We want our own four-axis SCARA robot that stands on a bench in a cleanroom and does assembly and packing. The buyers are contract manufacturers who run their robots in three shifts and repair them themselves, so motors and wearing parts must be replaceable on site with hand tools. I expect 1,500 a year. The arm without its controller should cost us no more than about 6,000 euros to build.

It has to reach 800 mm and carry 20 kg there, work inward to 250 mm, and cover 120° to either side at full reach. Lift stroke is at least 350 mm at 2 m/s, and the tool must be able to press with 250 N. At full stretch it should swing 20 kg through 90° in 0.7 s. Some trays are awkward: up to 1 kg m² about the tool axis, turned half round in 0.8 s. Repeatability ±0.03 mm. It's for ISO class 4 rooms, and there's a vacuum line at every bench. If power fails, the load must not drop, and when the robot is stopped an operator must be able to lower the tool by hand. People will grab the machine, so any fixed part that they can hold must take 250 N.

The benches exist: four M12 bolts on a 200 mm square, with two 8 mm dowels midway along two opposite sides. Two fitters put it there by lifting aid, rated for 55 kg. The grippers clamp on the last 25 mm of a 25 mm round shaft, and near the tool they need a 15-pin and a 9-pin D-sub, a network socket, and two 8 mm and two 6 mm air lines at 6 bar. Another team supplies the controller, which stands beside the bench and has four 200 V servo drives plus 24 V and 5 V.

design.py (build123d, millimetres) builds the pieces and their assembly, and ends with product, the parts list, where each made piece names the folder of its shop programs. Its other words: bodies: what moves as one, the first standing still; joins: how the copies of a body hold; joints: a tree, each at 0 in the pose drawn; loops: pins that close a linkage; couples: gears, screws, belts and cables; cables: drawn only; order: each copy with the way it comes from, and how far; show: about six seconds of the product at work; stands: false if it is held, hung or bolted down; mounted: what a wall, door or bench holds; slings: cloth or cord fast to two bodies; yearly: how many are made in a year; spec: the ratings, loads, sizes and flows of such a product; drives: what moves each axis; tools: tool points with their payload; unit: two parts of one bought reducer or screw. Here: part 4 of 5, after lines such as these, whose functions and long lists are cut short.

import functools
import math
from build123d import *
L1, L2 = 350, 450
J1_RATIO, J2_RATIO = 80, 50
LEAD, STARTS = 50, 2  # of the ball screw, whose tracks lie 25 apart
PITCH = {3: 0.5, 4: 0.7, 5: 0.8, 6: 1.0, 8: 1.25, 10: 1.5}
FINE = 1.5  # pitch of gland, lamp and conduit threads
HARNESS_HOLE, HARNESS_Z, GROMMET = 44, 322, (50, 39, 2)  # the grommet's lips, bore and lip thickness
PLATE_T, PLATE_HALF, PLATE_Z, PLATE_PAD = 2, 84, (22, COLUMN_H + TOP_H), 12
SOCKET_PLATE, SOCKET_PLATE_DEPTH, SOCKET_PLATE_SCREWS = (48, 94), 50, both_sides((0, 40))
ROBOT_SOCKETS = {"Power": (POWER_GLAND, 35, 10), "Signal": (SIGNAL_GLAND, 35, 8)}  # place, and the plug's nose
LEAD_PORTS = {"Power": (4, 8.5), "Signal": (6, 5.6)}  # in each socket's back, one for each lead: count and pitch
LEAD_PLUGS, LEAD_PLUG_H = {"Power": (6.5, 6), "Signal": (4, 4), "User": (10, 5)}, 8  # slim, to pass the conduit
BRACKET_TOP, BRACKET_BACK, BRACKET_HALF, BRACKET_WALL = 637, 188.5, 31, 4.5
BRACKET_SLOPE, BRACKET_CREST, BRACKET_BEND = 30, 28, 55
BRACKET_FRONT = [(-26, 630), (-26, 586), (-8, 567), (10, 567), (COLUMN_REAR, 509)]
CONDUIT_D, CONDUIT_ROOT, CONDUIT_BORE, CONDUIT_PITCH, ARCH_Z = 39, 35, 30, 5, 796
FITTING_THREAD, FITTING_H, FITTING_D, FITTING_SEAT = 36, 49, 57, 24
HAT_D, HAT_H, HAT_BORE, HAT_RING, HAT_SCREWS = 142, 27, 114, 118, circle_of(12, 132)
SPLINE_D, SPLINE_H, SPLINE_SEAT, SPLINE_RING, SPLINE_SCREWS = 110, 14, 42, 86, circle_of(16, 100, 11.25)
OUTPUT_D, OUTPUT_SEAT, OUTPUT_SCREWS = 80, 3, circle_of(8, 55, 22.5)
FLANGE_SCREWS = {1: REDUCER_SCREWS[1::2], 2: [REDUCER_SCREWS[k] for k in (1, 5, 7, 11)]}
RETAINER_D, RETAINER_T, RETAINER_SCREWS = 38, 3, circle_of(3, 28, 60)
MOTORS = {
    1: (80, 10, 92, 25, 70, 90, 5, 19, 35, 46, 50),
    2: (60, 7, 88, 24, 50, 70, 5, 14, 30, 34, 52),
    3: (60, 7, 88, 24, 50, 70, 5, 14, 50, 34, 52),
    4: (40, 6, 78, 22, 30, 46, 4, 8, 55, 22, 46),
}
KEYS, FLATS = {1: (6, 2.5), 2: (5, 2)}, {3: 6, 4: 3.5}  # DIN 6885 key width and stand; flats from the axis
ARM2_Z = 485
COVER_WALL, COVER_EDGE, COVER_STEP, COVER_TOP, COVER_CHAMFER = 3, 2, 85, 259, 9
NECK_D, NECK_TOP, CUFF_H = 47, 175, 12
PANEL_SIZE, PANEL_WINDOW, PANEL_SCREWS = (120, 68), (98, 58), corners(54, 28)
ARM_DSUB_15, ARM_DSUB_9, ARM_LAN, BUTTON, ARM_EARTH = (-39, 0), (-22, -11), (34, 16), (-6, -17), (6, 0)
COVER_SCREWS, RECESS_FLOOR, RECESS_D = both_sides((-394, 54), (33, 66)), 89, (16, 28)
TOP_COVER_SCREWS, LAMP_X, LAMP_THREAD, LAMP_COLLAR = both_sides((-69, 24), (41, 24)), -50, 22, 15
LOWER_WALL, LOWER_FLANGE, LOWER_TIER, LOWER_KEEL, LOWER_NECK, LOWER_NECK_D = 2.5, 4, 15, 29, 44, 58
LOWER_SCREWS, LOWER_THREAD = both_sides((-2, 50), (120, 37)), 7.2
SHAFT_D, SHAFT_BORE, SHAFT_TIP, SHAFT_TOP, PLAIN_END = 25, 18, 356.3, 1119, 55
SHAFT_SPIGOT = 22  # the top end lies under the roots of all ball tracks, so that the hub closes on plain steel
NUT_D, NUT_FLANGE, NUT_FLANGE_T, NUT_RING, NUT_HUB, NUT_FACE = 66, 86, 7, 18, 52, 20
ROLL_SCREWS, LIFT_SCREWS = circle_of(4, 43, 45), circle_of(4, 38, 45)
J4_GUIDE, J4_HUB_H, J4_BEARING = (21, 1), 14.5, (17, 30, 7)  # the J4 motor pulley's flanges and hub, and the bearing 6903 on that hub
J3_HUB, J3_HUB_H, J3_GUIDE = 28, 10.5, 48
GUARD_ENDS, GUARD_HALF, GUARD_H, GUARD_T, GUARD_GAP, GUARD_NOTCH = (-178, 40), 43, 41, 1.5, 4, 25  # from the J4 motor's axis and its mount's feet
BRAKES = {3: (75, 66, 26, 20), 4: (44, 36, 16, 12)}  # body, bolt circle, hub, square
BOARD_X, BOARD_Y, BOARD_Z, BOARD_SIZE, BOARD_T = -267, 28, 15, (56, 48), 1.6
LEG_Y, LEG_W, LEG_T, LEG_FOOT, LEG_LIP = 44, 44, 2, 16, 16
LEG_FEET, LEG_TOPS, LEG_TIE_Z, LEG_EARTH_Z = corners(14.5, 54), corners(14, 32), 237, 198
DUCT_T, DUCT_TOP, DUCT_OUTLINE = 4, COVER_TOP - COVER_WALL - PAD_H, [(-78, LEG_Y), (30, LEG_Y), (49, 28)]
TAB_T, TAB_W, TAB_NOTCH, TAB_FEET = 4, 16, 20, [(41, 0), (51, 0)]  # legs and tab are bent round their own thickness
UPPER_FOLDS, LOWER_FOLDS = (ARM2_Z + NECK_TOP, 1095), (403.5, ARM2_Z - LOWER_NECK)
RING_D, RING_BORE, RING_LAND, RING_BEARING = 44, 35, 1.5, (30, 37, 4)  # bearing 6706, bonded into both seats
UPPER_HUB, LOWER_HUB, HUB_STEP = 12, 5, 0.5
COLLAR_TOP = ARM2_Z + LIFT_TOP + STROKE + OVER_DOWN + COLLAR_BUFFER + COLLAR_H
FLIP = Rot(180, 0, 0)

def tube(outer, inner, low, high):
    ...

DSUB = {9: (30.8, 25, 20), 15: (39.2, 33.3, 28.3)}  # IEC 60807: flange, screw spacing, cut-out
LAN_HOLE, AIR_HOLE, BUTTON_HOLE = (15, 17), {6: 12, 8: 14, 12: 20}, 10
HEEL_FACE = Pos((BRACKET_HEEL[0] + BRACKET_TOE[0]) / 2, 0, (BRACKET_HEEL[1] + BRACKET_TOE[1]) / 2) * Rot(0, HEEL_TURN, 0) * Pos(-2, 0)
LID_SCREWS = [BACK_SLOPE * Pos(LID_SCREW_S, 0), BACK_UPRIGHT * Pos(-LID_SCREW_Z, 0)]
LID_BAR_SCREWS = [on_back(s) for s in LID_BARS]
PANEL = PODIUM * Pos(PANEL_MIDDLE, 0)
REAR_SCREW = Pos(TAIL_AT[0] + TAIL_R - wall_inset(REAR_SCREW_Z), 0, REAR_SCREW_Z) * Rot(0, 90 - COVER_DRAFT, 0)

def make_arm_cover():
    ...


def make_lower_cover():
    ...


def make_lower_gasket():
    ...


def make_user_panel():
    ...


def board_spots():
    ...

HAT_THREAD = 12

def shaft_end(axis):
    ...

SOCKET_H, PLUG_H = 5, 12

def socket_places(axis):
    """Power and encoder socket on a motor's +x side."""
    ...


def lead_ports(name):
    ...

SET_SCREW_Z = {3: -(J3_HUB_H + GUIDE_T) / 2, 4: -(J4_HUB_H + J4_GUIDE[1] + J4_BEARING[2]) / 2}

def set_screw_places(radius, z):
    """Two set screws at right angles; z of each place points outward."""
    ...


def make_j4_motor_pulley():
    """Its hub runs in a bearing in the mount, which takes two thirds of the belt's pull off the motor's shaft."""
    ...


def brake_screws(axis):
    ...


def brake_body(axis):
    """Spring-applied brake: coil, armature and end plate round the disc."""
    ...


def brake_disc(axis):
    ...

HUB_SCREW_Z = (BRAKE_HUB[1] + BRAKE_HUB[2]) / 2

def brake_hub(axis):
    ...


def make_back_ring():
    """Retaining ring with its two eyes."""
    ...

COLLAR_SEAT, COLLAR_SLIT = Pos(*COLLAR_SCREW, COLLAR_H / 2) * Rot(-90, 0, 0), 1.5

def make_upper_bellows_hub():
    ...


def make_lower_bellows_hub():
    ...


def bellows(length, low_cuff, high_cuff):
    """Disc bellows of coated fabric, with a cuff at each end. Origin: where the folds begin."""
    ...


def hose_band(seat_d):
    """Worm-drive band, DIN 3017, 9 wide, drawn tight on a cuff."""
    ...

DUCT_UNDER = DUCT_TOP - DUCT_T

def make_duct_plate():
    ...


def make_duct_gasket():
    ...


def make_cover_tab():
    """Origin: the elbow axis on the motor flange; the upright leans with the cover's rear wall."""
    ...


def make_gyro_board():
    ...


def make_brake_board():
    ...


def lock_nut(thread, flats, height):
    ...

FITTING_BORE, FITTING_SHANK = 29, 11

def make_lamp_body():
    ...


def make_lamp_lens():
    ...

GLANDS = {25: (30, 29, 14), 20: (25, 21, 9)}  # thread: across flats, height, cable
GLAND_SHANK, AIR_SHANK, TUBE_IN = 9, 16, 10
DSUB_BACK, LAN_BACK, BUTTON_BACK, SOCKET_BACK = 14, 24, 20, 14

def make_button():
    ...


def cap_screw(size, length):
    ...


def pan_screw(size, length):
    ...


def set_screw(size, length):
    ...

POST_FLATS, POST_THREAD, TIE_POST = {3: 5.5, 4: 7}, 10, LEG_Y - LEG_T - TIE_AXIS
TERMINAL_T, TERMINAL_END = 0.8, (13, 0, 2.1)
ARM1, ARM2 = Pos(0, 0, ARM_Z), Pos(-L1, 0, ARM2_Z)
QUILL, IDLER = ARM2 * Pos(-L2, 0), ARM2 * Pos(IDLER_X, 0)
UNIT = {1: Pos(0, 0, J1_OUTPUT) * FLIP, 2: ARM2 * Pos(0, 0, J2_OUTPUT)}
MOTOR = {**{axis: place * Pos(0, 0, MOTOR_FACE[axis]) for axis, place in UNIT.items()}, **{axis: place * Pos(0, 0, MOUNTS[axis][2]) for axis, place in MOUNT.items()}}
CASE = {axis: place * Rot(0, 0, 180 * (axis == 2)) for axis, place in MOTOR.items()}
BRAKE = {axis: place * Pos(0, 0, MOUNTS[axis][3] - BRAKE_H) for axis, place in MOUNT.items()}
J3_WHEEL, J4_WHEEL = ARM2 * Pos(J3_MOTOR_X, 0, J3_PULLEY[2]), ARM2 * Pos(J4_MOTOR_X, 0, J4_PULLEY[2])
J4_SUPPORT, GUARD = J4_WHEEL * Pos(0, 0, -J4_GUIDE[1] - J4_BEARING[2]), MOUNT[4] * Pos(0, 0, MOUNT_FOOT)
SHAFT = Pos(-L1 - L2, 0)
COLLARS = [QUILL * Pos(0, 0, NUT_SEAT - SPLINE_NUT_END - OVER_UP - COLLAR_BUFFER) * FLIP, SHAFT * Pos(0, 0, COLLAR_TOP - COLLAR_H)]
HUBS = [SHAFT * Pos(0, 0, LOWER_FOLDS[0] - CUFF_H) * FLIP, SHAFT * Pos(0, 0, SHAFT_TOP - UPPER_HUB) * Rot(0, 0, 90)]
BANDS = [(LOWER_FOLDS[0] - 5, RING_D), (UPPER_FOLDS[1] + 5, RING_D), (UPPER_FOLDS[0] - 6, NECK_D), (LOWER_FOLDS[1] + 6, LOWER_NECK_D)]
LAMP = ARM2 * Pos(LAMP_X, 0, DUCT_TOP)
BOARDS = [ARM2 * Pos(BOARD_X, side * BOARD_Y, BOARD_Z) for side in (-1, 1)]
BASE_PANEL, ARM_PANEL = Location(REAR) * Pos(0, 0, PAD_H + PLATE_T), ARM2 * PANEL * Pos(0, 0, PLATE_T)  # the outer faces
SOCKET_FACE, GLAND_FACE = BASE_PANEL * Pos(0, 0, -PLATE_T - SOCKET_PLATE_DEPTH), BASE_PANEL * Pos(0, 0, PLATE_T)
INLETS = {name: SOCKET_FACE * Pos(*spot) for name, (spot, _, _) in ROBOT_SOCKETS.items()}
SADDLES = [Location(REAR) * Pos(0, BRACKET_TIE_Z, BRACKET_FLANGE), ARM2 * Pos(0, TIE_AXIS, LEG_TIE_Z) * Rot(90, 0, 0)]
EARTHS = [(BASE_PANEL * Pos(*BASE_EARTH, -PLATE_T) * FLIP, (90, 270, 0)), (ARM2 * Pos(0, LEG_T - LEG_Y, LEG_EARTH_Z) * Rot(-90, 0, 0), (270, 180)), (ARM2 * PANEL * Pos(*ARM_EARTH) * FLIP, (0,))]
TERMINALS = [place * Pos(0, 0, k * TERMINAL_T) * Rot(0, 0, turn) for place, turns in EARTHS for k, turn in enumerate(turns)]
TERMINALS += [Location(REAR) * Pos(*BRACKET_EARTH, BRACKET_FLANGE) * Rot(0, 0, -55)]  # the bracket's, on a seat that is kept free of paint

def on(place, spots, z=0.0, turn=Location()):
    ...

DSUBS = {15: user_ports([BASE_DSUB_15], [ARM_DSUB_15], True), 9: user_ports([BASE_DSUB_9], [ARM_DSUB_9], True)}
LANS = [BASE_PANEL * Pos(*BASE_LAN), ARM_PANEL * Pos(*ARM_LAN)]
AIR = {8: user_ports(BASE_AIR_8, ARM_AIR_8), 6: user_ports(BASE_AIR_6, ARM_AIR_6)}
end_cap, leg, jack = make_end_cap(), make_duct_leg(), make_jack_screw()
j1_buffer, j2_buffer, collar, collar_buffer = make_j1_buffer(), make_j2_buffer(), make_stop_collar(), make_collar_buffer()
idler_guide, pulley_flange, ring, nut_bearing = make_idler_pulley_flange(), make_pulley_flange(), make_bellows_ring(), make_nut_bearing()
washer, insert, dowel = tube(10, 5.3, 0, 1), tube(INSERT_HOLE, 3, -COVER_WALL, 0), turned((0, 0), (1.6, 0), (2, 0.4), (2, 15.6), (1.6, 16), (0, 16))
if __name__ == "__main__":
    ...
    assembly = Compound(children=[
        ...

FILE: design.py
        *[J3_WHEEL * p * set_screw(5, 8) for p in set_screw_places(FLATS[3] + 8, SET_SCREW_Z[3])],  # J3 pulley set screw
        J4_WHEEL * make_j4_motor_pulley(),  # J4 motor pulley-1
        *[J4_WHEEL * p * set_screw(4, 6) for p in set_screw_places(FLATS[4] + 6, SET_SCREW_Z[4])],  # J4 pulley set screw
        J4_SUPPORT * tube(21.2, J4_BEARING[0], 0, J4_BEARING[2]),  # J4 pulley bearing inner ring-1
        J4_SUPPORT * tube(J4_BEARING[1], 21.26, 0, J4_BEARING[2]),  # J4 pulley bearing outer ring-1
        BRAKE[3] * brake_body(3),  # J3 brake-1
        BRAKE[3] * brake_disc(3),  # J3 brake disc-1
        BRAKE[3] * brake_hub(3),  # J3 brake hub-1
        *[BRAKE[3] * p * set_screw(3, 6) for p in set_screw_places(FLATS[3] + 6, HUB_SCREW_Z)],  # J3 hub set screw
        BRAKE[4] * brake_body(4),  # J4 brake-1
        BRAKE[4] * brake_disc(4),  # J4 brake disc-1
        BRAKE[4] * brake_hub(4),  # J4 brake hub-1
        *[BRAKE[4] * p * set_screw(3, 4) for p in set_screw_places(FLATS[4] + 4, HUB_SCREW_Z)],  # J4 hub set screw
        *[p * cap_screw(3, 25) for k in BRAKE for p in on(BRAKE[k], brake_screws(k), 0, FLIP)],  # Brake screw
        BOARDS[0] * make_gyro_board(),  # Gyro board-1
        BOARDS[1] * make_brake_board(),  # Brake board-1
        *[p * pan_screw(3, 6) for p in on(ARM2, board_spots(), BOARD_Z + BOARD_T)],  # Board screw
        *[MOTOR[2] * Rot(0, 0, turn) * Pos(LEG_Y, 0) * leg for turn in (-90, 90)],  # Duct leg
        ARM2 * Pos(0, 0, DUCT_UNDER) * make_duct_plate(),  # Duct plate-1
        *[p * cap_screw(4, 6) for p in on(ARM2, LEG_TOPS, DUCT_UNDER - LEG_T, FLIP)],  # Duct plate screw with thread lock
        ARM2 * Pos(0, 0, DUCT_TOP) * make_duct_gasket(),  # Duct gasket-1
        MOTOR[2] * make_cover_tab(),  # Cover tab-1
        *[p * cap_screw(4, 10) for p in on(MOTOR[2], LEG_FEET, LEG_T) + on(MOTOR[2], TAB_FEET, TAB_T)],  # Foot screw with thread lock
        LAMP * make_lamp_body(),  # Lamp-1
        LAMP * make_lamp_lens(),  # Lamp lens-1
        LAMP * Pos(0, 0, -DUCT_T) * FLIP * Rot(0, 0, 30) * lock_nut(LAMP_THREAD, 26, 4),  # Lamp nut-1
        ARM2 * make_arm_cover(),  # Arm cover-1
        *[p * pan_screw(4, 12) for p in on(ARM2, COVER_SCREWS, RECESS_FLOOR)],  # Cover screw
        *[p * pan_screw(4, 8) for p in on(ARM2, TOP_COVER_SCREWS, COVER_TOP) + [ARM2 * REAR_SCREW]],  # Cover top screw
        ARM2 * PANEL * make_user_panel(),  # User panel-1
        *[p * pan_screw(3, 6) for p in on(ARM_PANEL, PANEL_SCREWS)],  # Panel screw
        *[p * insert for p in on(ARM2 * PANEL, PANEL_SCREWS)],  # Panel insert
        ARM_PANEL * Pos(*BUTTON) * make_button(),  # Brake release button-1
        ARM_PANEL * Pos(*BUTTON, -PLATE_T) * FLIP * lock_nut(BUTTON_HOLE, 12, 2.5),  # Button nut-1
        QUILL * FLIP * make_lower_cover(),  # Lower cover-1
        QUILL * FLIP * make_lower_gasket(),  # Lower gasket-1
        *[p * pan_screw(4, 10) for p in on(QUILL * FLIP, LOWER_SCREWS, LOWER_FLANGE)],  # Lower cover screw
        *[p * collar for p in COLLARS],  # Stop collar
        *[p * FLIP * collar_buffer for p in COLLARS],  # Collar buffer
        *[p * COLLAR_SEAT * cap_screw(3, 12) for p in COLLARS],  # Collar screw
        SHAFT * Pos(0, 0, COLLAR_TOP) * make_back_ring(),  # Collar retaining ring-1
        HUBS[0] * make_lower_bellows_hub(),  # Lower bellows hub-1
        HUBS[1] * make_upper_bellows_hub(),  # Upper bellows hub-1
        *[hub * p * set_screw(3, 6) for hub, flange, shaft in zip(HUBS, (LOWER_HUB, UPPER_HUB), (SHAFT_D, SHAFT_SPIGOT)) for p in set_screw_places(shaft / 2 + 6, flange / 2)],  # Bellows hub set screw
        *[p * Pos(0, 0, -HUB_STEP) * tube(33.4, RING_BEARING[0], -RING_BEARING[2], 0) for p in HUBS],  # Ring bearing inner ring
        *[p * Pos(0, 0, -HUB_STEP) * tube(RING_BEARING[1], 33.46, -RING_BEARING[2], 0) for p in HUBS],  # Ring bearing outer ring
        *[p * Pos(0, 0, -HUB_STEP) * ring for p in HUBS],  # Bellows ring
        SHAFT * Pos(0, 0, LOWER_FOLDS[0]) * bellows(LOWER_FOLDS[1] - LOWER_FOLDS[0], RING_D, LOWER_NECK_D),  # Lower bellows-1
        SHAFT * Pos(0, 0, UPPER_FOLDS[0]) * bellows(UPPER_FOLDS[1] - UPPER_FOLDS[0], NECK_D, RING_D),  # Upper bellows-1
        *[SHAFT * Pos(0, 0, z) * hose_band(across) for z, across in BANDS[:2]],  # Ring band
        SHAFT * Pos(0, 0, BANDS[2][0]) * hose_band(NECK_D),  # Upper neck band-1
        SHAFT * Pos(0, 0, BANDS[3][0]) * hose_band(LOWER_NECK_D),  # Lower neck band-1
    ])


# ================================================================ harness
def point(place, x=0.0, y=0.0, z=0.0):
    return (place * Pos(x, y, z)).position


def run(body, corners_, radius):
    """Points and headings along straight runs that are joined by arcs; radius is one for all bends, or one each."""
    p = [Vector(c) for c in corners_]
    radii = radius if isinstance(radius, list) else [radius] * len(p)
    way = [(p[0], (p[1] - p[0]).normalized())]
    for a, b, c, r in zip(p, p[1:], p[2:], radii):
        u, v = (b - a).normalized(), (c - b).normalized()
        half = math.radians(u.get_angle(v)) / 2
        if half > 0.005:
            way += [(b - u * r * math.tan(half), u), (b + (v - u).normalized() * r * (1 / math.cos(half) - 1), (u + v).normalized()), (b + v * r * math.tan(half), v)]
    way.append((p[-1], (p[-1] - p[-2]).normalized()))
    kept = [w for w, after in zip(way, way[1:]) if (w[0] - after[0]).length > 1.5] + way[-1:]
    return [[body, [round(v, 2) for v in spot], [round(v, 3) for v in heading]] for spot, heading in kept]


def bend_radius(d):
    return 3.3 * d


TRUNK_BEND, TRUNK_DOWN, TRUNK_UP, TRUNK_DEPTH, TRUNK_START = 31, 102, 164, 28, 276


def trunk(d, out, across, from_base, into_arm):
    """A lead from the base through bracket and conduit into the second arm; out and across are its place in the bundle."""
    (x0, z0), (x1, z1) = BRACKET_FRONT[-2:]
    fall = (z0 - z1) / (x1 - x0)
    height = lambda x: z0 - (x - x0) * fall + (TRUNK_DEPTH + out) * math.hypot(1, fall)
    down, up = TRUNK_DOWN + out, TRUNK_UP + out
    bracket = [(down, TRUNK_START), (down, HARNESS_Z - out), (up, HARNESS_Z - out), (up, height(up)), (out, height(out)), (out, BRACKET_TOP + 10)]
    radii = [bend_radius(d)] * len(from_base) + [TRUNK_BEND - out, TRUNK_BEND + out, 40 + out, TRUNK_BEND + 2 - out]
    r = L1 / 2 + out
    arch = [["conduit", [round(r * math.cos(t) - L1 / 2, 2), across, round(ARCH_Z + r * math.sin(t), 2)], [round(-math.sin(t), 3), 0, round(math.cos(t), 3)]] for t in (math.pi * k / 6 for k in range(7))]
    return run("base", from_base + [(x, across, z) for x, z in bracket], radii) + arch + run("second arm", [point(ARM2, -out, across, DUCT_TOP + 10), *into_arm], bend_radius(d))


def behind(place, depth, d):
    """The end of a lead at the back of a socket or fitting, and the corner that it turns behind it."""
    return [point(place, z=-depth), point(place, z=-depth - bend_radius(d) - 5)]


def in_arm(*spots):
    return [point(ARM2, *spot) for spot in spots]


def plug_end(axis, which, x=0, y=0):
    """The back of a motor's power (0) or encoder (1) plug, or with x or y a side of it."""
    return point(CASE[axis] * socket_places(axis)[which], x, y, SOCKET_H + (PLUG_H / 2 if x or y else PLUG_H))


def inlet_end(name, k, back=0):
    """The back of a lead's plug in one of the robot cables' sockets, or a point so far behind it."""
    return point(INLETS[name] * lead_ports(name)[k], z=SOCKET_H + LEAD_PLUG_H + back)


def from_inlet(name, k):
    """A lead leaves its plug and rises; the power leads pass behind the signal leads."""
    corner = inlet_end(name, k, 19 if name == "Power" else 13)
    return [inlet_end(name, k), corner, Vector(corner.X, corner.Y, 228 if name == "Power" else 216)]


def to_panel(d, out, across, places, depth, rise, lane, pushed_in=0):
    """A user's line from the rear plate, by the point rise, to the panel; it passes the lift motor in its lane (y, z)."""
    start, end = ([point(place, z=pushed_in - depth), behind(place, depth, d)[1]] for place in places)
    return trunk(d, out, across, start + [rise], in_arm((-out, across, lane[1]), (-72, *lane), (-175, *lane)) + end[::-1])


def board_end(k, x, y):
    return point(BOARDS[k], x, y, BOARD_T + 7)


def earth_end(k):
    """The end of an earth lead in its terminal, and the corner that it turns outside."""
    return [point(TERMINALS[k] * Pos(*TERMINAL_END), x) for x in (0, 10)]


EARTH = "green and yellow PVC"
GYRO_PLUG, BRAKE_PLUGS = (0, -17), {"supply": (0, 17), "J3": (-10, -17), "J4": (10, -17), "button": (-22, 0), "lamp": (22, 0)}


def cable(d, through, finish="black PVC"):
    return {"d": d, "finish": finish, "through": through}


def harness():
    lift_power, lift_code, roll_power, roll_code = plug_end(3, 0), plug_end(3, 1), plug_end(4, 0, y=-8), plug_end(4, 1, -6)
    elbow_power, elbow_code, j1_power, j1_code = plug_end(2, 0), plug_end(2, 1, -6), plug_end(1, 0, y=-8), plug_end(1, 1, y=6)
    level = lambda p: p.Z - ARM2_Z
    above = lambda p, z: Vector(p.X, p.Y, ARM2_Z + z)
    gyro, supply, j3, j4, button, lamp = board_end(0, *GYRO_PLUG), *(board_end(1, *spot) for spot in BRAKE_PLUGS.values())
    press, j1_turn, earth_in = behind(ARM_PANEL * Pos(*BUTTON), BUTTON_BACK, 2.5), inlet_end("Power", 0, 21), point(INLETS["Power"], -8.5, -ROBOT_SOCKETS["Power"][2] / 2, 3 - SOCKET_BACK)
    on_guard = lambda along, z: (BOARD_X + along, GUARD_HALF + 2, z)  # beside the supply lead, on the guard's wall
    return [
        *[cable(GLANDS[size][2], run("base", [point(INLETS[name], z=SOCKET_H + PLUG_H), point(GLAND_FACE, *ROBOT_SOCKETS[name][0], GLANDS[size][1])], 0)) for name, size in (("Power", 25), ("Signal", 20))],
        cable(6, run("base", [inlet_end("Power", 0), j1_turn, (j1_turn.X, 31, j1_turn.Z), (j1_power.X, 31, j1_power.Z), j1_power], bend_radius(6))),
        cable(3.5, run("base", [inlet_end("Signal", 0), j1_code + Vector(0, -14, -6), j1_code], bend_radius(3.5))),
        cable(5, trunk(5, -5.2, -1, from_inlet("Power", 1), in_arm((5.2, -1, 200), (-40, -22, 200), (-74, -22, 170), (-72, 0, level(elbow_power))) + [elbow_power])),
        cable(5, trunk(5, 5.2, -1, from_inlet("Power", 2), in_arm((-5.2, -1, level(lift_power))) + [lift_power])),
        cable(4, trunk(4, 0, -1.8, from_inlet("Power", 3), in_arm((0, -1.8, 186), (-75, -36, 186), (-160, -36, 186)) + [roll_power + Vector(0, -18, 0), roll_power])),
        cable(3.5, trunk(3.5, 4.6, 4, from_inlet("Signal", 2), in_arm((-4.6, 4, 194)) + [above(elbow_code, 194), elbow_code])),
        cable(3.5, trunk(3.5, 0, 3.4, from_inlet("Signal", 3), in_arm((0, 3.4, level(lift_code))) + [lift_code])),
        cable(3.5, trunk(3.5, -4.6, 4, from_inlet("Signal", 1), in_arm((4.6, 4, 192), (-75, 36, 192), (-152, 36, 192)) + [above(roll_code, 192), roll_code])),
        cable(3, trunk(3, 9, 3.6, from_inlet("Signal", 4), in_arm((-9, 3.6, 184), (-60, -40, 184), (-90, -56, 150), (-235, -50, 150)) + [above(gyro, 140), gyro])),
        cable(3.5, trunk(3.5, 8.8, 7.4, from_inlet("Signal", 5), in_arm((-8.8, 7.4, 184), (-60, 40, 184), (-90, 56, 150), (-235, 50, 150)) + [above(supply, 140), supply])),
        cable(5, to_panel(5, -10.8, -1.5, DSUBS[15], DSUB_BACK + LEAD_PLUG_H, (86, 22, 200), (-56, 196)), "grey PVC"),
        cable(4, to_panel(4, -9.5, 4, DSUBS[9], DSUB_BACK + LEAD_PLUG_H, (98, 42, 215), (56, 188)), "grey PVC"),
        cable(5, to_panel(5, 10.8, -1.5, LANS, LAN_BACK, (97, 28, 232), (56, 210)), "orange PVC"),
        *[cable(8, to_panel(8, out, -8.2, AIR[8][k::2], AIR_SHANK, (TRUNK_DOWN + out, -8.2, 112), (-44, z), TUBE_IN), "blue polyurethane") for k, (out, z) in enumerate(((-4.5, 200), (4.5, 209)))],
        *[cable(6, to_panel(6, out, 9.8, AIR[6][k::2], AIR_SHANK, (TRUNK_DOWN + out, 9.8, 122), (44, z), TUBE_IN), "white polyurethane") for k, (out, z) in enumerate(((-3.5, 200), (3.5, 207)))],
        cable(2.5, run("second arm", [j3, above(j3, 44), *in_arm((-230, 44, 44), (-159, 44, 44), (-159, 20, 72), (-147, 16, 72))], bend_radius(2.5))),
        cable(2.5, run("second arm", [j4, above(j4, 34), *in_arm((-238, 11, 30), (-219, 11, 30))], bend_radius(2.5))),
        cable(2.5, run("second arm", [button, above(button, 40), *in_arm(on_guard(-3.5, 44), on_guard(-3.5, 135)), press[1] + Vector(0, 0, -15), press[0]], bend_radius(2.5))),
        cable(2.5, run("second arm", [lamp, above(lamp, 38), *in_arm(on_guard(3.5, 44), on_guard(3.5, 130), (-70, 50, 140), (LAMP_X, 20, 200), (LAMP_X, 5, 220), (LAMP_X, 5, DUCT_TOP - 22))], bend_radius(2.5))),
        cable(2.5, run("base", [earth_in, earth_in + Vector(0, 0, -31), (118, -30, 114), (122, 0, 160), *earth_end(0)[::-1]], bend_radius(2.5)), EARTH),
        cable(2.5, trunk(2.5, 10.6, -6.6, [*earth_end(1), (TRUNK_DOWN + 10.6, -6.6, 236)], in_arm((-10.6, -6.6, 226)) + earth_end(3)[::-1]), EARTH),
        cable(2.5, run("second arm", [*earth_end(4), *in_arm((-45, -48, 222), (-160, -40, 222), (-225, -5, 205)), *earth_end(5)[::-1]], bend_radius(2.5)), EARTH),
        cable(2.5, run("base", [*earth_end(2), (118, 27, 222), (118, 16, 260), (118, 16, HARNESS_Z - 2), (157, 16, HARNESS_Z - 2), (157, 27, 335), *earth_end(6)[::-1]], bend_radius(2.5)), EARTH),
    ]


# ================================================================ the product
def each(name, first, last=None):
    """Copies 1 to first of a piece, or first to last."""
    return [f"{name}-{k}" for k in (range(first, last + 1) if last else range(1, first + 1))]


def one(*names):
    return [f"{name}-1" for name in names]


def made(folder, material, finish):
    return {"folder": folder, "material": material, "finish": finish}


def unit(name, finish, material, grams, threads=(), **more):
    return {"bought": name, "finish": finish, "material": material, "grams": grams, **({"threads": list(threads)} if threads else {}), **more}


def thread(size, start, end, male=False, pitch=None):
    return {"male": male, "d": size, "pitch": pitch or PITCH[size], "from": list(start), "to": list(end)}


def tapped_at(spots, size, z0, z1):
    return [thread(size, (x, y, z0), (x, y, z1)) for x, y in spots]


def shank(size, length, pitch=FINE):
    return [thread(size, (0, 0, 0), (0, 0, -length), True, pitch)]


def bought_nut(name, size, height, grams, pitch=FINE, finish="nickel", material="brass"):
    return unit(name, finish, material, grams, [thread(size, (0, 0, 0), (0, 0, height), pitch=pitch)])


def put(names, way=None, travel=30):
    names = [names] if isinstance(names, str) else names
    return {"put": names, "from": [round(v, 4) for v in way], "travel": travel} if way else {"put": names}


def group(name, steps, way, travel):
    return [{"group": name, "steps": steps}, put("@" + name, way, travel)]


def facing(place, sign=1):
    return tuple((point(place, z=sign) - point(place)))


ABOVE, BELOW, BACK, FRONT, LEFT, RIGHT = (0, 0, 1), (0, 0, -1), (1, 0, 0), (-1, 0, 0), (0, -1, 0), (0, 1, 0)
WHITE, WHITE_ABS, BARE, ZINC = "#e4e5e8 paint", "#e4e5e8 plastic", "aluminium", "zinc steel"
A356, A6061, DC01 = "aluminium A356", "aluminium 6061-T6", "steel DC01"
SERVO = {k: f"AC servo motor 200 V {watts} W, {torque} N m rated, 3000 rpm rated and 5000 at most, {MOTORS[k][0]} square, shaft {MOTORS[k][7]} x {MOTORS[k][8]}, with shaft seal, battery-less absolute encoder and thermal protector" for k, watts, torque in ((1, 750, 2.39), (2, 520, 1.66), (3, 520, 1.66), (4, 150, 0.48))}
SERVO_GRAMS = {1: (1750, 200, 600), 2: (1050, 130, 340), 3: (1050, 130, 360), 4: (460, 70, 130)}
REDUCER = {1: f"strain wave reducer SHG-32-{J1_RATIO}-2SO, hat type, size 32, ratio {J1_RATIO}, with cross roller bearing (580 N m, outer ring tapped M5) and lip seal",
           2: f"strain wave reducer CSG-32-{J2_RATIO}-2UH, size 32, ratio {J2_RATIO}, with cross roller bearing and lip seal"}
SPLINE = f"ball screw spline 2550, hollow shaft 25 h7 x 18, lead {LEAD} in {STARTS} starts, DN 70,000, nuts in flanged angular contact bearings"
BRAKE_NAME = {3: "spring-applied brake 24 V 11 W, 3.2 N m", 4: "spring-applied brake 24 V 5 W, 0.5 N m"}
# Cap screws are class 12.9. Every screw of the drives, the stops and the shaft is set with medium thread lock; none that touches ABS is.
SCREWS = {
    "ISO4762 M10x25": ["Output screw"], "ISO4762 M10x12": ["Stop screw"], "ISO4762 M8x25": ["Top plate screw"], "ISO4762 M6x40": ["J2 flange screw"], "ISO4762 M6x25": ["Reducer screw"], "ISO4762 M6x20": ["J1 flange screw"], "ISO4762 M6x16": ["Bracket screw"],
    "ISO4762 M5x30": ["J1 reducer screw"], "ISO4762 M5x20": ["J1 motor screw", "J1 output screw"], "ISO4762 M5x16": ["J2 motor screw", "J3 motor screw", "Holder screw", "Roll pulley screw", "Tension screw"],
    "ISO4762 M5x12": ["Shaft end screw", "Idler screw with thread lock"], "ISO4762 M4x16": ["Lift pulley screw"], "ISO4762 M4x12": ["J4 motor screw"], "ISO4762 M4x10": ["Foot screw with thread lock"], "ISO4762 M4x6": ["Duct plate screw with thread lock"],
    "ISO7380 M5x16": ["Nut flange screw"], "ISO4762 M3x25": ["Brake screw", "Roll flange screw"], "ISO4762 M3x12": ["Collar screw", "Lift flange screw"], "ISO4762 M3x10": ["Retainer screw"], "ISO10642 M3x10": ["Elbow cover screw", "Lid flush screw"],
    "ISO7045 M4x12": ["End cap screw", "Shoulder cover screw", "Cover screw"], "ISO7045 M4x10": ["Connector plate screw", "Socket plate screw", "Lid screw", "Lower cover screw"], "ISO7045 M4x8": ["Cover top screw", "Gland plate screw", "Earth screw"],
    "ISO7045 M4x6": ["Bracket earth screw"], "ISO7045 M3x6": ["Blanking plate screw", "Board screw", "Panel screw", "Saddle screw", "Guard screw"], "ISO4026 M5x8": ["J3 pulley set screw"], "ISO4026 M4x6": ["J4 pulley set screw"], "ISO4026 M3x6": ["J3 hub set screw", "Bellows hub set screw"],
    "ISO4026 M3x4": ["J4 hub set screw"], "ISO4032 M4": ["Earth nut"], "CLINCH M4": ["Clinch nut"], "INSERT M3x3": ["Panel insert"], "ISO7089 M5": ["Slot washer", "J1 output washer"], "ISO2338 4x16": ["Holder dowel"],
    "BEARING 6002": ["Idler bearing inner ring", "Idler bearing outer ring"], "BEARING 6903": ["J4 pulley bearing inner ring", "J4 pulley bearing outer ring"], "ORING 90x2": ["Flange O-ring"], "ORING 34x2": ["Output O-ring"], "ORING 70x1.5": ["J1 motor O-ring"], "ORING 50x1.5": ["J2 motor O-ring"],
    "ORING 118x2": ["J1 output O-ring"], "ORING 86x1.5": ["J1 seat O-ring"], "ORING 82x1.5": ["J1 flange O-ring"],
}
SWIVEL, LAMP_NAME, THIN_BEARING = "swivelling conduit fitting M36 x 1.5", "panel lamp 22 mm, amber LED 24 V 20 mA", "ball bearing 6706 2RS, 30 x 37 x 4"

PIECES = {
    "Base": made("base", A356, WHITE),
    "Top plate": made("top_plate", A356, BARE),
    "J1 motor flange": made("j1_motor_flange", A6061, BARE),
    "J2 motor flange": made("j2_motor_flange", A6061, BARE),
    "Wave generator retainer": made("retainer", "mild steel S235", "blackened steel"),
    "Output washer": made("output_washer", "steel C45", "blackened steel"),
    "J1 stop buffer": made("j1_buffer", "rubber NBR", "black rubber"),
    "J2 stop buffer": made("j2_buffer", "rubber NBR", "black rubber"),
    "Collar buffer": made("collar_buffer", "rubber NBR", "black rubber"),
    "Gasket": made("gasket", "foam", "black rubber"),
    "Connector plate": made("connector_plate", DC01, ZINC),
    "Gland plate": made("gland_plate", DC01, ZINC),
    "Socket plate": made("socket_plate", DC01, ZINC),
    "Cable bracket": made("cable_bracket", A356, WHITE),
    "Bracket lid": made("bracket_lid", "ABS", WHITE_ABS),
    "Lid gasket": made("lid_gasket", "foam", "black rubber"),
    "Blanking plate": made("blanking_plate", DC01, ZINC),
    "First arm": made("first_arm", "aluminium 6063-T6", BARE),
    "End cap": made("end_cap", "ABS", WHITE_ABS),
    "Shoulder cover": made("shoulder_cover", "ABS", WHITE_ABS),
    "Elbow cover": made("elbow_cover", "aluminium 5052-H32", BARE),
    "Second arm frame": made("arm_frame", A356, BARE),
    "Nut holder": made("nut_holder", A6061, BARE),
    "Roll pulley": made("roll_pulley", A6061, BARE),
    "Lift pulley": made("lift_pulley", A6061, BARE),
    "Pulley flange": made("pulley_flange", DC01, ZINC),
    "Idler pulley": made("idler_pulley", A6061, BARE),
    "Idler pulley flange": made("idler_pulley_flange", "aluminium 5052-H32", BARE),
    "Pinion flange": made("pinion_flange", A6061, BARE),
    "Idler shaft": made("idler_shaft", "steel C45", "blackened steel"),
    "Idler spacer": made("idler_spacer", "free-cutting steel 11SMnPb30", "blackened steel"),
    "Idler carrier": made("idler_carrier", A6061, BARE),
    "J3 motor mount": made("j3_motor_mount", "aluminium 6063-T6", BARE),
    "J4 motor mount": made("j4_motor_mount", "aluminium 6063-T6", BARE),
    "Belt guard": made("belt_guard", "aluminium 5052-H32", BARE),
    "Duct leg": made("duct_leg", DC01, ZINC),
    "Duct plate": made("duct_plate", "mild steel S235", ZINC),
    "Duct gasket": made("duct_gasket", "foam", "black rubber"),
    "Cover tab": made("cover_tab", "mild steel S235", ZINC),
    "Arm cover": made("arm_cover", "ABS", WHITE_ABS),
    "User panel": made("user_panel", DC01, ZINC),
    "Lower cover": made("lower_cover", "ABS", "#1c2a94 plastic"),
    "Lower gasket": made("lower_gasket", "foam", "black rubber"),
    "Stop collar": made("stop_collar", "steel C45", "nickel"),
    "Upper bellows hub": made("upper_bellows_hub", A6061, BARE),
    "Lower bellows hub": made("lower_bellows_hub", A6061, BARE),
    "Bellows ring": made("bellows_ring", A6061, BARE),
    "Gyro board": made("gyro_board", "FR4", "green"),
    "Brake board": made("brake_board", "FR4", "green"),
    **{name: {"bought": size} for size, names in SCREWS.items() for name in names},
    **{f"J{k} motor stator": unit(SERVO[k], "black paint", "aluminium", SERVO_GRAMS[k][0]) for k in MOTORS},
    **{f"J{k} encoder": unit(SERVO[k], "dark red plastic", "PBT", SERVO_GRAMS[k][1]) for k in MOTORS},
    **{f"J{k} motor rotor": unit(SERVO[k], "steel", "steel", SERVO_GRAMS[k][2], tapped_at([(0, 0)] * (k in KEYS), 5, -MOTORS[k][8], 12 - MOTORS[k][8])) for k in MOTORS},
    "J1 circular spline": unit(REDUCER[1], "steel", "steel", 1350, tapped_at(SPLINE_SCREWS, 5, SPLINE_SEAT - SPLINE_H, SPLINE_SEAT - SPLINE_H - HAT_THREAD)),
    "J1 flexspline": unit(REDUCER[1], "steel", "steel", 1240, tapped_at(HAT_SCREWS, 5, 0, HAT_THREAD)),
    "J2 circular spline": unit(REDUCER[2], "steel", "steel", 1900),
    "J2 flexspline": unit(REDUCER[2], "steel", "steel", 950, tapped_at(OUTPUT_SCREWS, 10, 0, 16)),
    **{f"J{k} wave generator": unit(REDUCER[k], "steel", "steel", 350, tapped_at(RETAINER_SCREWS, 3, shaft_end(k), shaft_end(k) + 8)) for k in UNIT},
    **{f"J{k} brake": unit(BRAKE_NAME[k], "blackened steel", "steel", grams) for k, grams in ((3, 450), (4, 150))},
    **{f"J{k} brake disc": unit(BRAKE_NAME[k], "brown plastic", "friction lining", grams) for k, grams in ((3, 20), (4, 6))},
    **{f"J{k} brake hub": unit(f"square brake hub {BRAKES[k][3]}, bore {MOTORS[k][7]}", "steel", "steel", grams, [thread(3, point(p, z=MOTORS[k][7] / 2), point(p, z=BRAKES[k][2] / 2)) for p in set_screw_places(0, HUB_SCREW_Z)]) for k, grams in ((3, 33), (4, 12))},
    "Spline shaft": unit(SPLINE, "steel", "hardened steel", 1350),
    "Spline nut": unit(SPLINE, "steel", "hardened steel", 570, tapped_at(ROLL_SCREWS, 5, NUT_FACE, NUT_FACE - 11)),
    "Screw nut": unit(SPLINE, "steel", "hardened steel", 540, tapped_at(LIFT_SCREWS, 4, NUT_FACE, NUT_FACE - 11)),
    "Nut bearing": unit(SPLINE, "steel", "hardened steel", 310),

    "Roll belt": unit("high-power toothed belt HTD 5M, 390 long, 25 wide", "black rubber", "rubber CR", 27),
    "J4 motor belt": unit("high-power toothed belt HTD 3M, 501 long, 15 wide", "black rubber", "rubber CR", 15),
    "Lift belt": unit("high-power toothed belt HTD 5M, 870 long, 12 wide", "black rubber", "rubber CR", 33),
    "J3 motor pulley": unit("timing pulley HTD 5M, 28 teeth, for a 12 belt, flanged, bore 14 H7, hub tapped M5", BARE, "aluminium", 72, [thread(5, point(p, z=MOTORS[3][7] / 2), point(p, z=J3_HUB / 2)) for p in set_screw_places(0, SET_SCREW_Z[3])]),
    "J4 motor pulley": unit("timing pulley HTD 3M, 18 teeth, for a 15 belt, flanged, bore 8 H7, hub 17 k6, tapped M4", "blackened steel", "steel", 41, [thread(4, point(p, z=MOTORS[4][7] / 2), point(p, z=J4_BEARING[0] / 2)) for p in set_screw_places(0, SET_SCREW_Z[4])]),
    "Idler pinion": unit("timing pulley HTD 5M, 16 teeth, for a 25 belt, bore 12 H7 with keyway", "blackened steel", "steel", 55),
    "Pinion key": unit("parallel key DIN 6885 A 4 x 4 x 20", "steel", "steel", 2),
    "Idler key": unit("parallel key DIN 6885 A 4 x 4 x 10", "steel", "steel", 1),
    "Idler washer": unit("shaft end washer 5.3 x 20 x 3, hardened to 300 HV", "blackened steel", "steel", 7),
    "Collar retaining ring": unit("retaining ring DIN 471 25 x 2, heavy", "blackened steel", "spring steel", 4),
    "Skirt seal": unit("self-adhesive closed-cell foam tape 12 x 2.2", "black rubber", "foam", 5),
    "Grommet": unit("grommet for a 44 hole in a 6 wall, bore 39", "black rubber", "rubber EPDM", 6),
    "Lead tie": unit("cable tie 4.8 x 160", "black plastic", "PA6", 1),
    "Power lead plug": unit("keyed crimp plug, 4 poles at 3 mm, 250 V 13 A", "black plastic", "PBT", 2),
    "Signal lead plug": unit("keyed crimp plug, 6 poles, 30 V 1 A", "black plastic", "PBT", 1),
    "User lead plug": unit("keyed crimp plug, 16 poles, 30 V 1 A", "black plastic", "PBT", 1),
    "Motor plug": unit("keyed servo power plug, 4 poles, 250 V 15 A", "black plastic", "PBT", 6),
    "Encoder plug": unit("keyed encoder plug, 7 poles", "black plastic", "PBT", 4),
    **{name: unit(f"hexagon spacer M{size} x {length}, female", ZINC, "steel", grams, [thread(size, (0, 0, z), (0, 0, abs(z - POST_THREAD))) for z in (0, length)])
       for name, size, length, grams in (("Socket plate post", 4, SOCKET_PLATE_DEPTH, 15), ("Tie post", 3, TIE_POST, 3))},
    "Tie saddle": unit("cable tie saddle for an M3 screw", "black plastic", "PA6", 1),
    "Cable tie": unit("cable tie 4.8 x 160", "black plastic", "PA6", 1),
    "Earth terminal": unit("crimp ring terminal M4, 1.5 mm2, with locking teeth", "nickel", "copper", 1),
    "Power socket": unit("snap-in feed-through supply inlet of the robot cable, 20 poles at 3 mm, earth leading, 250 V 13 A", "black plastic", "PBT", 14),
    "Power plug": unit("keyed supply plug of the robot cable, 20 poles at 3 mm, earth leading, 250 V 13 A", "black plastic", "PBT", 16),
    "Signal socket": unit("snap-in feed-through signal socket, 26 poles, 30 V 1 A", "black plastic", "PBT", 7),
    "Signal plug": unit("keyed signal plug, 26 poles, 30 V 1 A", "black plastic", "PBT", 9),
    "Power gland": unit("cable gland M25 x 1.5", "black plastic", "PA6", 22, shank(25, GLAND_SHANK)),
    "Power gland nut": bought_nut("gland lock nut M25 x 1.5", 25, 5, 3, finish="black plastic", material="PA6"),
    "Signal gland": unit("cable gland M20 x 1.5", "black plastic", "PA6", 13, shank(20, GLAND_SHANK)),
    "Signal gland nut": bought_nut("gland lock nut M20 x 1.5", 20, 5, 2, finish="black plastic", material="PA6"),
    "Exhaust port": unit("bulkhead push-in union for 12 mm tube, M20 x 1", "nickel", "brass", 35, shank(AIR_HOLE[12], AIR_SHANK, 1)),
    "Exhaust port nut": bought_nut("bulkhead nut M20 x 1", AIR_HOLE[12], 4, 5, 1),
    **{f"Air fitting {d}": unit(f"bulkhead push-in union for {d} mm tube, M{AIR_HOLE[d]} x 1", "black plastic", "brass", 2 * d, shank(AIR_HOLE[d], AIR_SHANK, 1)) for d in AIR},
    **{f"Air fitting nut {d}": bought_nut(f"bulkhead nut M{AIR_HOLE[d]} x 1", AIR_HOLE[d], 4, d / 3, 1) for d in AIR},
    **{f"User socket {pins}": unit(f"D-sub socket, {pins} pins, 30 V 1 A", "dark grey plastic", "PBT", pins, tapped_at([(-DSUB[pins][1] / 2, 0), (DSUB[pins][1] / 2, 0)], 3, 0, -4)) for pins in DSUB},
    "Jack screw": unit("D-sub jack screw M3", "nickel", "brass", 1, shank(3, 6, PITCH[3])),
    "LAN coupler": unit("snap-in RJ45 coupler, Cat 5e", "black plastic", "PA6", 7),
    "Brake release button": unit("push button 10 mm, normally open, 24 V 1 A", "black plastic", "PA6", 5, shank(BUTTON_HOLE, 9, 0.75)),
    "Button nut": bought_nut("panel nut M10 x 0.75", BUTTON_HOLE, 2.5, 1, 0.75),
    "Lamp": unit(LAMP_NAME, "chrome", "brass", 30, [*shank(LAMP_THREAD, 10), thread(LAMP_THREAD, (0, 0, LAMP_COLLAR), (0, 0, LAMP_COLLAR - 4), pitch=1)]),
    "Lamp lens": unit(LAMP_NAME, "#d2601a plastic", "PC", 5, [thread(LAMP_THREAD, (0, 0, LAMP_COLLAR), (0, 0, LAMP_COLLAR - 4), True, 1)]),
    "Lamp nut": bought_nut("panel nut M22 x 1.5", LAMP_THREAD, 4, 6),
    "Conduit fitting": unit(SWIVEL, "black plastic", "PA6", 35, shank(FITTING_THREAD, FITTING_SHANK)),
    "Conduit swivel": unit(SWIVEL, "black plastic", "PA6", 45),
    "Conduit fitting nut": bought_nut("lock nut M36 x 1.5", FITTING_THREAD, 6, 20),
    "Conduit": unit("corrugated conduit PA12, 39 x 30", "black plastic", "PA12", 130),
    "Ring bearing inner ring": unit(THIN_BEARING, "steel", "bearing steel", 4),
    "Ring bearing outer ring": unit(THIN_BEARING, "steel", "bearing steel", 4),
    "Upper bellows": unit("disc bellows 90 x 46, 35 folds, cuffs 47 and 44", "#a3a396 rubber", "rubber-coated fabric", 110),
    "Lower bellows": unit("disc bellows 90 x 46, 35 folds, cuffs 44 and 58", "#77776c rubber", "rubber-coated fabric", 110),
    "Ring band": unit("worm-drive hose clip DIN 3017, 32 to 50", "stainless steel", "stainless steel", 16),
    "Upper neck band": unit("worm-drive hose clip DIN 3017, 40 to 60", "stainless steel", "stainless steel", 17),
    "Lower neck band": unit("worm-drive hose clip DIN 3017, 50 to 70", "stainless steel", "stainless steel", 19),
}


def motor(axis):
    return one(f"J{axis} motor stator", f"J{axis} encoder", f"J{axis} motor rotor")


def motor_unit(k, toward, seal):
    """Motor, flange and wave generator go into the bolted reducer from the side toward which the motor stands."""
    away = tuple(-v for v in toward)
    servo = [put(one(f"J{k} motor flange")), put(one(f"J{k} motor O-ring"), toward, 15), put(motor(k), toward, 45), put(each(f"J{k} motor screw", 4), toward, 130), put(one(f"J{k} wave generator"), away, 30),
             put(f"Wave generator retainer-{k}", away), put([f"Shaft end screw-{k}", *each("Retainer screw", 3 * k - 2, 3 * k)], away), put(one(seal), away, 40)]
    return [*group(f"J{k} motor unit", servo, toward, 90), put(each(f"J{k} flange screw", len(FLANGE_SCREWS[k])), toward, 60)]


J4_BEARING_RINGS = one("J4 pulley bearing inner ring", "J4 pulley bearing outer ring")


def belt_drive(k, first):
    """The motor goes into its mount with pulley and square hub on its shaft; the brake follows from below."""
    pulley = [put("J3 motor pulley-1", BELOW, 50)] if k == 3 else group("J4 pulley", [put("J4 motor pulley-1"), put(J4_BEARING_RINGS, BELOW, 20)], BELOW, 55)
    shaft = [put(motor(k)), *pulley, put(f"J{k} pulley set screw-1", BACK, 15), put(f"J{k} pulley set screw-2", RIGHT, 15),
             put(one(f"J{k} brake hub"), BELOW), put(f"J{k} hub set screw-1", BACK, 15), put(f"J{k} hub set screw-2", RIGHT, 15)]
    return [put(one(f"J{k} motor mount")), *group(f"J{k} motor unit", shaft, ABOVE, 60), put(each(f"J{k} motor screw", 4), ABOVE, 120),
            put(one(f"J{k} brake", f"J{k} brake disc"), BELOW, 40), put(each("Brake screw", first, first + 2), BELOW, 40)]


def flanged_pulley(k, name, travel):
    """The flange is screwed under the pulley before this goes onto its nut."""
    steps = [put(f"Pulley flange-{k}"), put(f"{name} pulley-1", ABOVE), put(each(f"{name} flange screw", 4), ABOVE, 40)]
    return [*group(f"{name} pulley", steps, ABOVE, travel), put(each(f"{name} pulley screw", 4), ABOVE, travel)]


def tensioned(first, last):
    """The belt is drawn to its tension by sliding the mount or carrier, is gauged at mid-span, and these screws lock it."""
    return [put(each("Slot washer", first, last), ABOVE, 80), put(each("Tension screw", first, last), ABOVE, 90)]


def ports(k, out):
    """The user's sockets and fittings on the rear plate (0) or the panel (1)."""
    inward = tuple(-v for v in out)
    pair = lambda name: each(name, 2 * k + 1, 2 * k + 2)
    return [put(pair("Air fitting 8") + pair("Air fitting 6") + [f"LAN coupler-{k + 1}"], out), put(pair("Air fitting nut 8") + pair("Air fitting nut 6") + [f"User socket 15-{k + 1}", f"User socket 9-{k + 1}"], inward),
            put(each("Jack screw", 4 * k + 1, 4 * k + 4), out, 12), put(pair("User lead plug"), inward, 12)]


def bellows_end(k, hub, out, *sides):
    bearing = [put(f"Bellows ring-{k}"), put([f"Ring bearing inner ring-{k}", f"Ring bearing outer ring-{k}"], out, 10), put(one(hub), out, 12)]
    return [*group(hub + " unit", bearing, out, 70), *(put(name, side, 12) for name, side in zip(each("Bellows hub set screw", 2 * k - 1, 2 * k), sides))]


def earth_screw(k, *terminals):
    inward = facing(EARTHS[k - 1][0])
    return [put(f"Earth screw-{k}", tuple(-v for v in inward), 12), *(put(name, inward, 12) for name in [*(f"Earth terminal-{t}" for t in terminals), f"Earth nut-{k}"])]


def saddle_down(k):
    return [put(f"{name}-{k}", facing(SADDLES[k - 1]), 15) for name in ("Tie saddle", "Saddle screw")]


def tied(*names):
    return {"put": list(names), "in_place": "tied"}


def wound(name):
    """An endless belt is looped into the mount's window before the motor goes in, and over the other pulley at this step."""
    return {"put": one(name), "in_place": "wound"}


PANEL_OUT, LID_OUT = facing(ARM_PANEL), facing(Rot(0, 90 - BRACKET_SLOPE, 0))
INLET_STEPS = [put("Socket plate-1"), put(one("Power socket", "Signal socket"), BACK)]
# The harness is made up on a board. It is plugged and tied in the second arm, with its long tail rising through the fitting over the elbow.
# Cover and conduit are threaded over that tail, which ends in slim, staggered plugs; it then goes down the bracket and is plugged into the rear plate.
ORDER = [
    put("Base-1"),
    *group("shoulder drive", [put("Top plate-1"), put("J1 seat O-ring-1", ABOVE, 45), put(one("J1 circular spline", "J1 flexspline"), ABOVE, 50), put(each("J1 reducer screw", 16), BELOW, 40),
                              *motor_unit(1, BELOW, "J1 flange O-ring"), put(["Motor plug-1", "Encoder plug-1"], BACK, 12)], ABOVE, 200),
    put(each("Top plate screw", 8), ABOVE), put("J1 stop buffer-1", LEFT), put("J1 stop buffer-2", RIGHT),
    *group("shoulder link", [put("First arm-1"), put(["Stop screw-1", "J1 output O-ring-1"], BELOW), put(["Stop screw-2", "Stop screw-3", "Output O-ring-1"], ABOVE)], ABOVE, 40),
    put(each("J1 output washer", 12), ABOVE, 100), put(each("J1 output screw", 12), ABOVE, 110),
    *group("elbow drive", [put("Second arm frame-1"), put(each("J2 stop buffer", 2), BELOW), put(one("J2 circular spline", "J2 flexspline"), ABOVE, 110), put(each("Reducer screw", 8), ABOVE, 60),
                           *motor_unit(2, ABOVE, "Flange O-ring")], ABOVE, 40),
    put("Output washer-1", BELOW, 100), put(each("Output screw", 8), BELOW, 110), put("Elbow cover-1", BELOW), put(each("Elbow cover screw", 4), BELOW),
    put("End cap-1", BACK), put("End cap-2", FRONT), put(each("End cap screw", 4), BACK), put(each("End cap screw", 5, 8), FRONT),
    put("Shoulder cover-1", ABOVE), put(each("Shoulder cover screw", 4), ABOVE),
    put(one("Gyro board", "Brake board"), ABOVE, 80), put(each("Board screw", 8), ABOVE, 80),
    put(["Spline nut-1", "Nut bearing-1"], ABOVE, 130), put(each("Nut flange screw", 6), ABOVE, 90),
    # The idler's shaft is pressed home by its head and the lower outer ring together, with a sleeve behind the upper bearing's rings, so that no force passes the balls.
    *group("idler", [put("Idler carrier-1"), put(["Idler bearing inner ring-2", "Idler bearing outer ring-2"], ABOVE, 15),
                     *group("idler shaft", [put("Idler shaft-1"), put(["Idler bearing inner ring-1", "Idler bearing outer ring-1"], ABOVE, 85), put("Idler spacer-1", ABOVE, 75)], BELOW, 85),
                     put("Pinion flange-1", ABOVE, 55), put("Pinion key-1", BACK, 10), put("Idler pinion-1", ABOVE, 55)], ABOVE, 100),
    *flanged_pulley(1, "Roll", 70), wound("Roll belt"), *tensioned(9, 11),
    put("Idler pulley flange-1", ABOVE, 40), put("Idler key-1", BACK, 10), put("Idler pulley-1", ABOVE, 40), put("Idler pulley flange-2", ABOVE), put("Idler washer-1", ABOVE), put("Idler screw with thread lock-1", ABOVE),
    *group("roll drive", belt_drive(4, 4), ABOVE, 80), wound("J4 motor belt"), *tensioned(5, 8),
    put(each("Holder dowel", 2), ABOVE), put("Nut holder-1", ABOVE), put(each("Holder screw", 4), ABOVE),
    put(["Screw nut-1", "Nut bearing-2"], ABOVE, 50), put(each("Nut flange screw", 7, 12), ABOVE, 40), *flanged_pulley(2, "Lift", 30),
    *group("lift drive", belt_drive(3, 1), ABOVE, 80), wound("Lift belt"), *tensioned(1, 4), put("Belt guard-1", ABOVE, 120), put(each("Guard screw", 4), ABOVE, 60),
    put(["Motor plug-3", "Encoder plug-3", "Motor plug-4", "Encoder plug-4"], BACK, 8), put(["Motor plug-2", "Encoder plug-2"], FRONT, 12), tied(*each("Lead tie", 2)),
    put("Spline shaft-1", BELOW, 700),  # it pushes out the sleeves that keep the nuts' balls, and the screw nut turns as it comes
    *group("lower stop", [put("Stop collar-1"), put("Collar buffer-1", ABOVE), put("Collar screw-1", LEFT)], BELOW, 100),
    *group("upper stop", [put("Stop collar-2"), put("Collar buffer-2", BELOW), put("Collar screw-2", RIGHT)], ABOVE, 140), put("Collar retaining ring-1", ABOVE, 130),
    put("Cover tab-1", ABOVE, 130),
    *group("duct stand", [put("Duct plate-1"), put(["Conduit fitting-2", "Conduit swivel-2"], ABOVE), put("Conduit fitting nut-1", BELOW), put(one("Lamp", "Lamp lens"), ABOVE), put("Lamp nut-1", BELOW),
                          *group("tie leg", [put("Duct leg-2"), put("Tie post-1", LEFT), put("Saddle screw-3", RIGHT), *saddle_down(2)], BELOW, 30),
                          *group("earth leg", [put("Duct leg-1"), *earth_screw(2, 4, 5)], BELOW, 30), put(each("Duct plate screw with thread lock", 4), BELOW)], ABOVE, 130),
    put(each("Foot screw with thread lock", 4), ABOVE), put(each("Foot screw with thread lock", 5, 6), ABOVE), tied("Cable tie-2"), put("Duct gasket-1", ABOVE, 60), {"put": ["Skirt seal-1"], "in_place": "wound"},
    *group("bracket", [put("Cable bracket-1"), put("Grommet-1", FRONT, 15), put("Lid gasket-1", LID_OUT, 15)], BACK, 60), put(each("Bracket screw", 4), BACK, 70),
    {"put": ["Earth terminal-7"], "path": [[25, 0, 0], [0, -15, 20], [60, 0, 0]]}, put("Bracket earth screw-1", BACK, 60), *saddle_down(1), put(["Conduit fitting-1", "Conduit swivel-1"], ABOVE),
    *group("cover", [put("Arm cover-1"), put(each("Panel insert", 4), PANEL_OUT, 10)], ABOVE, 650),
    put(each("Cover screw", 4), ABOVE, 200), put(each("Cover top screw", 4), ABOVE), put("Cover top screw-5", facing(REAR_SCREW)),
    *group("panel", [put("User panel-1"), *earth_screw(3, 6), *ports(1, PANEL_OUT), put("Brake release button-1", PANEL_OUT), put("Button nut-1", facing(ARM_PANEL, -1))], PANEL_OUT, 40),
    put(each("Panel screw", 4), PANEL_OUT),
    put("Conduit-1", ABOVE, 40), tied("Cable tie-1"),  # the conduit goes on straight and is then bent to its arch
    put("Bracket lid-1", LID_OUT), *(put(name, facing(place)) for name, place in zip(each("Lid flush screw", 3) + each("Lid screw", 2), LID_BAR_SCREWS + LID_SCREWS)),
    put("Blanking plate-1", facing(HEEL_FACE)), put(each("Blanking plate screw", 4), facing(HEEL_FACE)),
    put("Gasket-1", BACK, 80),
    *group("rear plate", [put("Connector plate-1"), put(each("Clinch nut", 4), FRONT), *earth_screw(1, 1, 2, 3), *ports(0, BACK), put("Exhaust port-1", BACK), put("Exhaust port nut-1", FRONT),
                          put(each("Socket plate post", 2), FRONT), put(each("Socket plate screw", 2), BACK), *group("inlets", INLET_STEPS, FRONT, 60), put(each("Socket plate screw", 3, 4), FRONT),
                          *(put(name, FRONT, 12) for name in each("Power lead plug", 4) + each("Signal lead plug", 6))], BACK, 100),
    put(each("Connector plate screw", 8), BACK), put(one("Power plug", "Signal plug"), BACK, 70),
    *group("glands", [put("Gland plate-1"), put(one("Power gland", "Signal gland"), BACK), put(one("Power gland nut", "Signal gland nut"), FRONT)], BACK, 30), put(each("Gland plate screw", 4), BACK),
    *group("lower cover", [put("Lower cover-1"), put("Lower gasket-1", ABOVE, 10)], BELOW, 140), put(each("Lower cover screw", 4), BELOW),
    *group("lower boot", [put("Lower bellows-1"), put("Lower neck band-1", ABOVE), put("Ring band-1", BELOW)], BELOW, 110), *bellows_end(1, "Lower bellows hub", BELOW, BACK, LEFT),
    *group("upper boot", [put("Upper bellows-1"), put("Upper neck band-1", BELOW), put("Ring band-2", ABOVE)], ABOVE, 480), *bellows_end(2, "Upper bellows hub", ABOVE, RIGHT, FRONT),
]

BODIES = {
    "base": ["Base-1"],
    "J1 rotor": one("J1 motor rotor", "J1 wave generator", "Wave generator retainer", "Shaft end screw") + each("Retainer screw", 3),
    "first arm": one("First arm", "J1 flexspline", "J2 flexspline", "Shoulder cover", "Elbow cover", "J1 output O-ring", "Output O-ring", "Output washer") + each("Output screw", 8) + each("J1 output washer", 12) + each("J1 output screw", 12)
    + each("End cap", 2) + each("End cap screw", 8) + each("Shoulder cover screw", 4) + each("Elbow cover screw", 4) + each("Stop screw", 3),
    "conduit": ["Conduit-1", *each("Conduit swivel", 2)],
    "second arm": one("Second arm frame", "J2 circular spline", "J2 motor flange", "Nut holder", "Roll belt", "J4 motor belt", "Lift belt", "Idler carrier", "Gyro board", "Brake board", "Duct plate", "Duct gasket", "Cover tab", "Lamp", "Lamp lens", "Lamp nut",
                      "Arm cover", "User panel", "Brake release button", "Button nut", "Lower cover", "Conduit fitting nut", "Upper neck band", "Lower neck band", "Upper bellows", "Lower bellows", "Belt guard", "Skirt seal", "Lower gasket", "J4 pulley bearing outer ring")
    + [name for k in (2, 3, 4) for name in (*motor(k)[:2], *each(f"J{k} motor screw", 4), f"Motor plug-{k}", f"Encoder plug-{k}")]
    + [name for k in BRAKE for name in one(f"J{k} motor mount", f"J{k} brake")]
    + [name for piece, count in (("J2 stop buffer", 2), ("Nut bearing", 2), ("Nut flange screw", 12), ("Holder dowel", 2), ("Holder screw", 4), ("Idler bearing outer ring", 2), ("Lead tie", 2), ("Slot washer", 11), ("Tension screw", 11),
                                 ("Brake screw", 6), ("Reducer screw", 8), ("J2 flange screw", 4), ("Board screw", 8), ("Duct leg", 2), ("Duct plate screw with thread lock", 4), ("Foot screw with thread lock", 6), ("Cover screw", 4), ("Cover top screw", 5),
                                 ("Guard screw", 4), ("Panel screw", 4), ("Panel insert", 4), ("Lower cover screw", 4)) for name in each(piece, count)]
    + each("User lead plug", 3, 4) + each("Jack screw", 5, 8) + [name for d in AIR for name in each(f"Air fitting {d}", 3, 4) + each(f"Air fitting nut {d}", 3, 4)]
    + each("Earth screw", 2, 3) + each("Earth nut", 2, 3) + each("Earth terminal", 4, 6) + each("Saddle screw", 2, 3) + ["Tie post-1", "Tie saddle-2", "Cable tie-2"]
    + ["Flange O-ring-1", "J2 motor O-ring-1", "Conduit fitting-2", "User socket 15-2", "User socket 9-2", "LAN coupler-2"],
    "J2 rotor": one("J2 motor rotor", "J2 wave generator") + ["Wave generator retainer-2", "Shaft end screw-2"] + each("Retainer screw", 4, 6),
    "spline nut": one("Spline nut", "Roll pulley", "Pulley flange") + each("Roll pulley screw", 4) + each("Roll flange screw", 4),
    "shaft": one("Spline shaft", "Lower bellows hub", "Upper bellows hub", "Collar retaining ring") + each("Stop collar", 2) + each("Collar buffer", 2) + each("Collar screw", 2) + each("Bellows hub set screw", 4) + each("Ring bearing inner ring", 2),
    "screw nut": one("Screw nut", "Lift pulley") + ["Pulley flange-2"] + each("Lift pulley screw", 4) + each("Lift flange screw", 4),
    "J3 rotor": one("J3 motor rotor", "J3 motor pulley", "J3 brake hub", "J3 brake disc") + each("J3 pulley set screw", 2) + each("J3 hub set screw", 2),
    "idler": one("Idler shaft", "Pinion flange", "Idler spacer", "Pinion key", "Idler pinion", "Idler key", "Idler pulley", "Idler washer", "Idler screw with thread lock") + each("Idler pulley flange", 2) + each("Idler bearing inner ring", 2),
    "J4 rotor": one("J4 motor rotor", "J4 motor pulley", "J4 pulley bearing inner ring", "J4 brake hub", "J4 brake disc") + each("J4 pulley set screw", 2) + each("J4 hub set screw", 2),
    "lower bellows ring": one("Bellows ring", "Ring bearing outer ring", "Ring band"),
    "upper bellows ring": ["Bellows ring-2", "Ring bearing outer ring-2", "Ring band-2"],
}


def hinge(name, parent, child, place, span=None):
    return {"name": name, "type": "hinge", "on": parent, "moves": child, "at": list(point(place)), "axis": ABOVE, **({"range": [-span, span]} if span else {})}


def roll(angle):
    """The shaft turns in the bearings of the bellows rings, which stand still."""
    return {"J4": angle, "lower bellows ring": -angle, "upper bellows ring": -angle}


product = {
    "name": "SCARA robot, 800 mm reach, 20 kg, cleanroom",
    "yearly": 1500,
    "pieces": PIECES,
    "bodies": BODIES,
    "joins": [
        *[[name, "Top plate-1", "glue"] for name in each("J1 stop buffer", 2)],
        *[[name, "Second arm frame-1", "glue"] for name in each("J2 stop buffer", 2)],
        *[[name, "Second arm frame-1", "press"] for name in each("Holder dowel", 2)],
        *[[f"{plug_}-{k}", f"J{k} {part}-1", "snap"] for k in MOTORS for plug_, part in (("Motor plug", "motor stator"), ("Encoder plug", "encoder"))],
        *[join for k in (1, 2) for join in (
            [f"Collar buffer-{k}", f"Stop collar-{k}", "glue"], [f"Stop collar-{k}", "Spline shaft-1", "clamp"], [f"Conduit swivel-{k}", "Conduit-1", "snap"],
            [f"Idler bearing inner ring-{k}", "Idler shaft-1", "press"], [f"Idler bearing outer ring-{k}", "Idler carrier-1", "press"], [f"Ring bearing outer ring-{k}", f"Bellows ring-{k}", "glue"],
            [f"Cable tie-{k}", f"Tie saddle-{k}", "tie"], [f"Lead tie-{k}", "Belt guard-1", "tie"])],
        *[[name, "Connector plate-1", "press"] for name in each("Clinch nut", 4)],
        *[[name, "Arm cover-1", "press"] for name in each("Panel insert", 4)],  # set with heat
        ["J4 pulley bearing inner ring-1", "J4 motor pulley-1", "press"],
        ["Gasket-1", "Base-1", "glue"], ["Lid gasket-1", "Cable bracket-1", "glue"], ["Duct gasket-1", "Duct plate-1", "glue"], ["Skirt seal-1", "Second arm frame-1", "glue"], ["Lower gasket-1", "Lower cover-1", "glue"],  # self-adhesive
        ["Ring bearing inner ring-1", "Lower bellows hub-1", "glue"], ["Ring bearing inner ring-2", "Upper bellows hub-1", "glue"],
        ["Upper neck band-1", "Upper bellows-1", "clamp"], ["Lower neck band-1", "Lower bellows-1", "clamp"], ["Ring band-1", "Lower bellows-1", "clamp"], ["Ring band-2", "Upper bellows-1", "clamp"],
        *[[f"{name} socket-1", other, "snap"] for name in ROBOT_SOCKETS for other in ("Socket plate-1", f"{name} plug-1")],
        ["LAN coupler-1", "Connector plate-1", "snap"], ["LAN coupler-2", "User panel-1", "snap"], ["Idler key-1", "Idler shaft-1", "press"], ["Pinion key-1", "Idler shaft-1", "press"],
        *[[lead, f"{name} socket-1", "snap"] for name, (count, _) in LEAD_PORTS.items() for lead in each(f"{name} lead plug", count)],
        *[[lead, user, "snap"] for lead, user in zip(each("User lead plug", 4), [f"User socket {pins}-{k}" for k in (1, 2) for pins in DSUBS])],
        ["Collar retaining ring-1", "Spline shaft-1", "snap"], ["Grommet-1", "Cable bracket-1", "snap"],
    ],
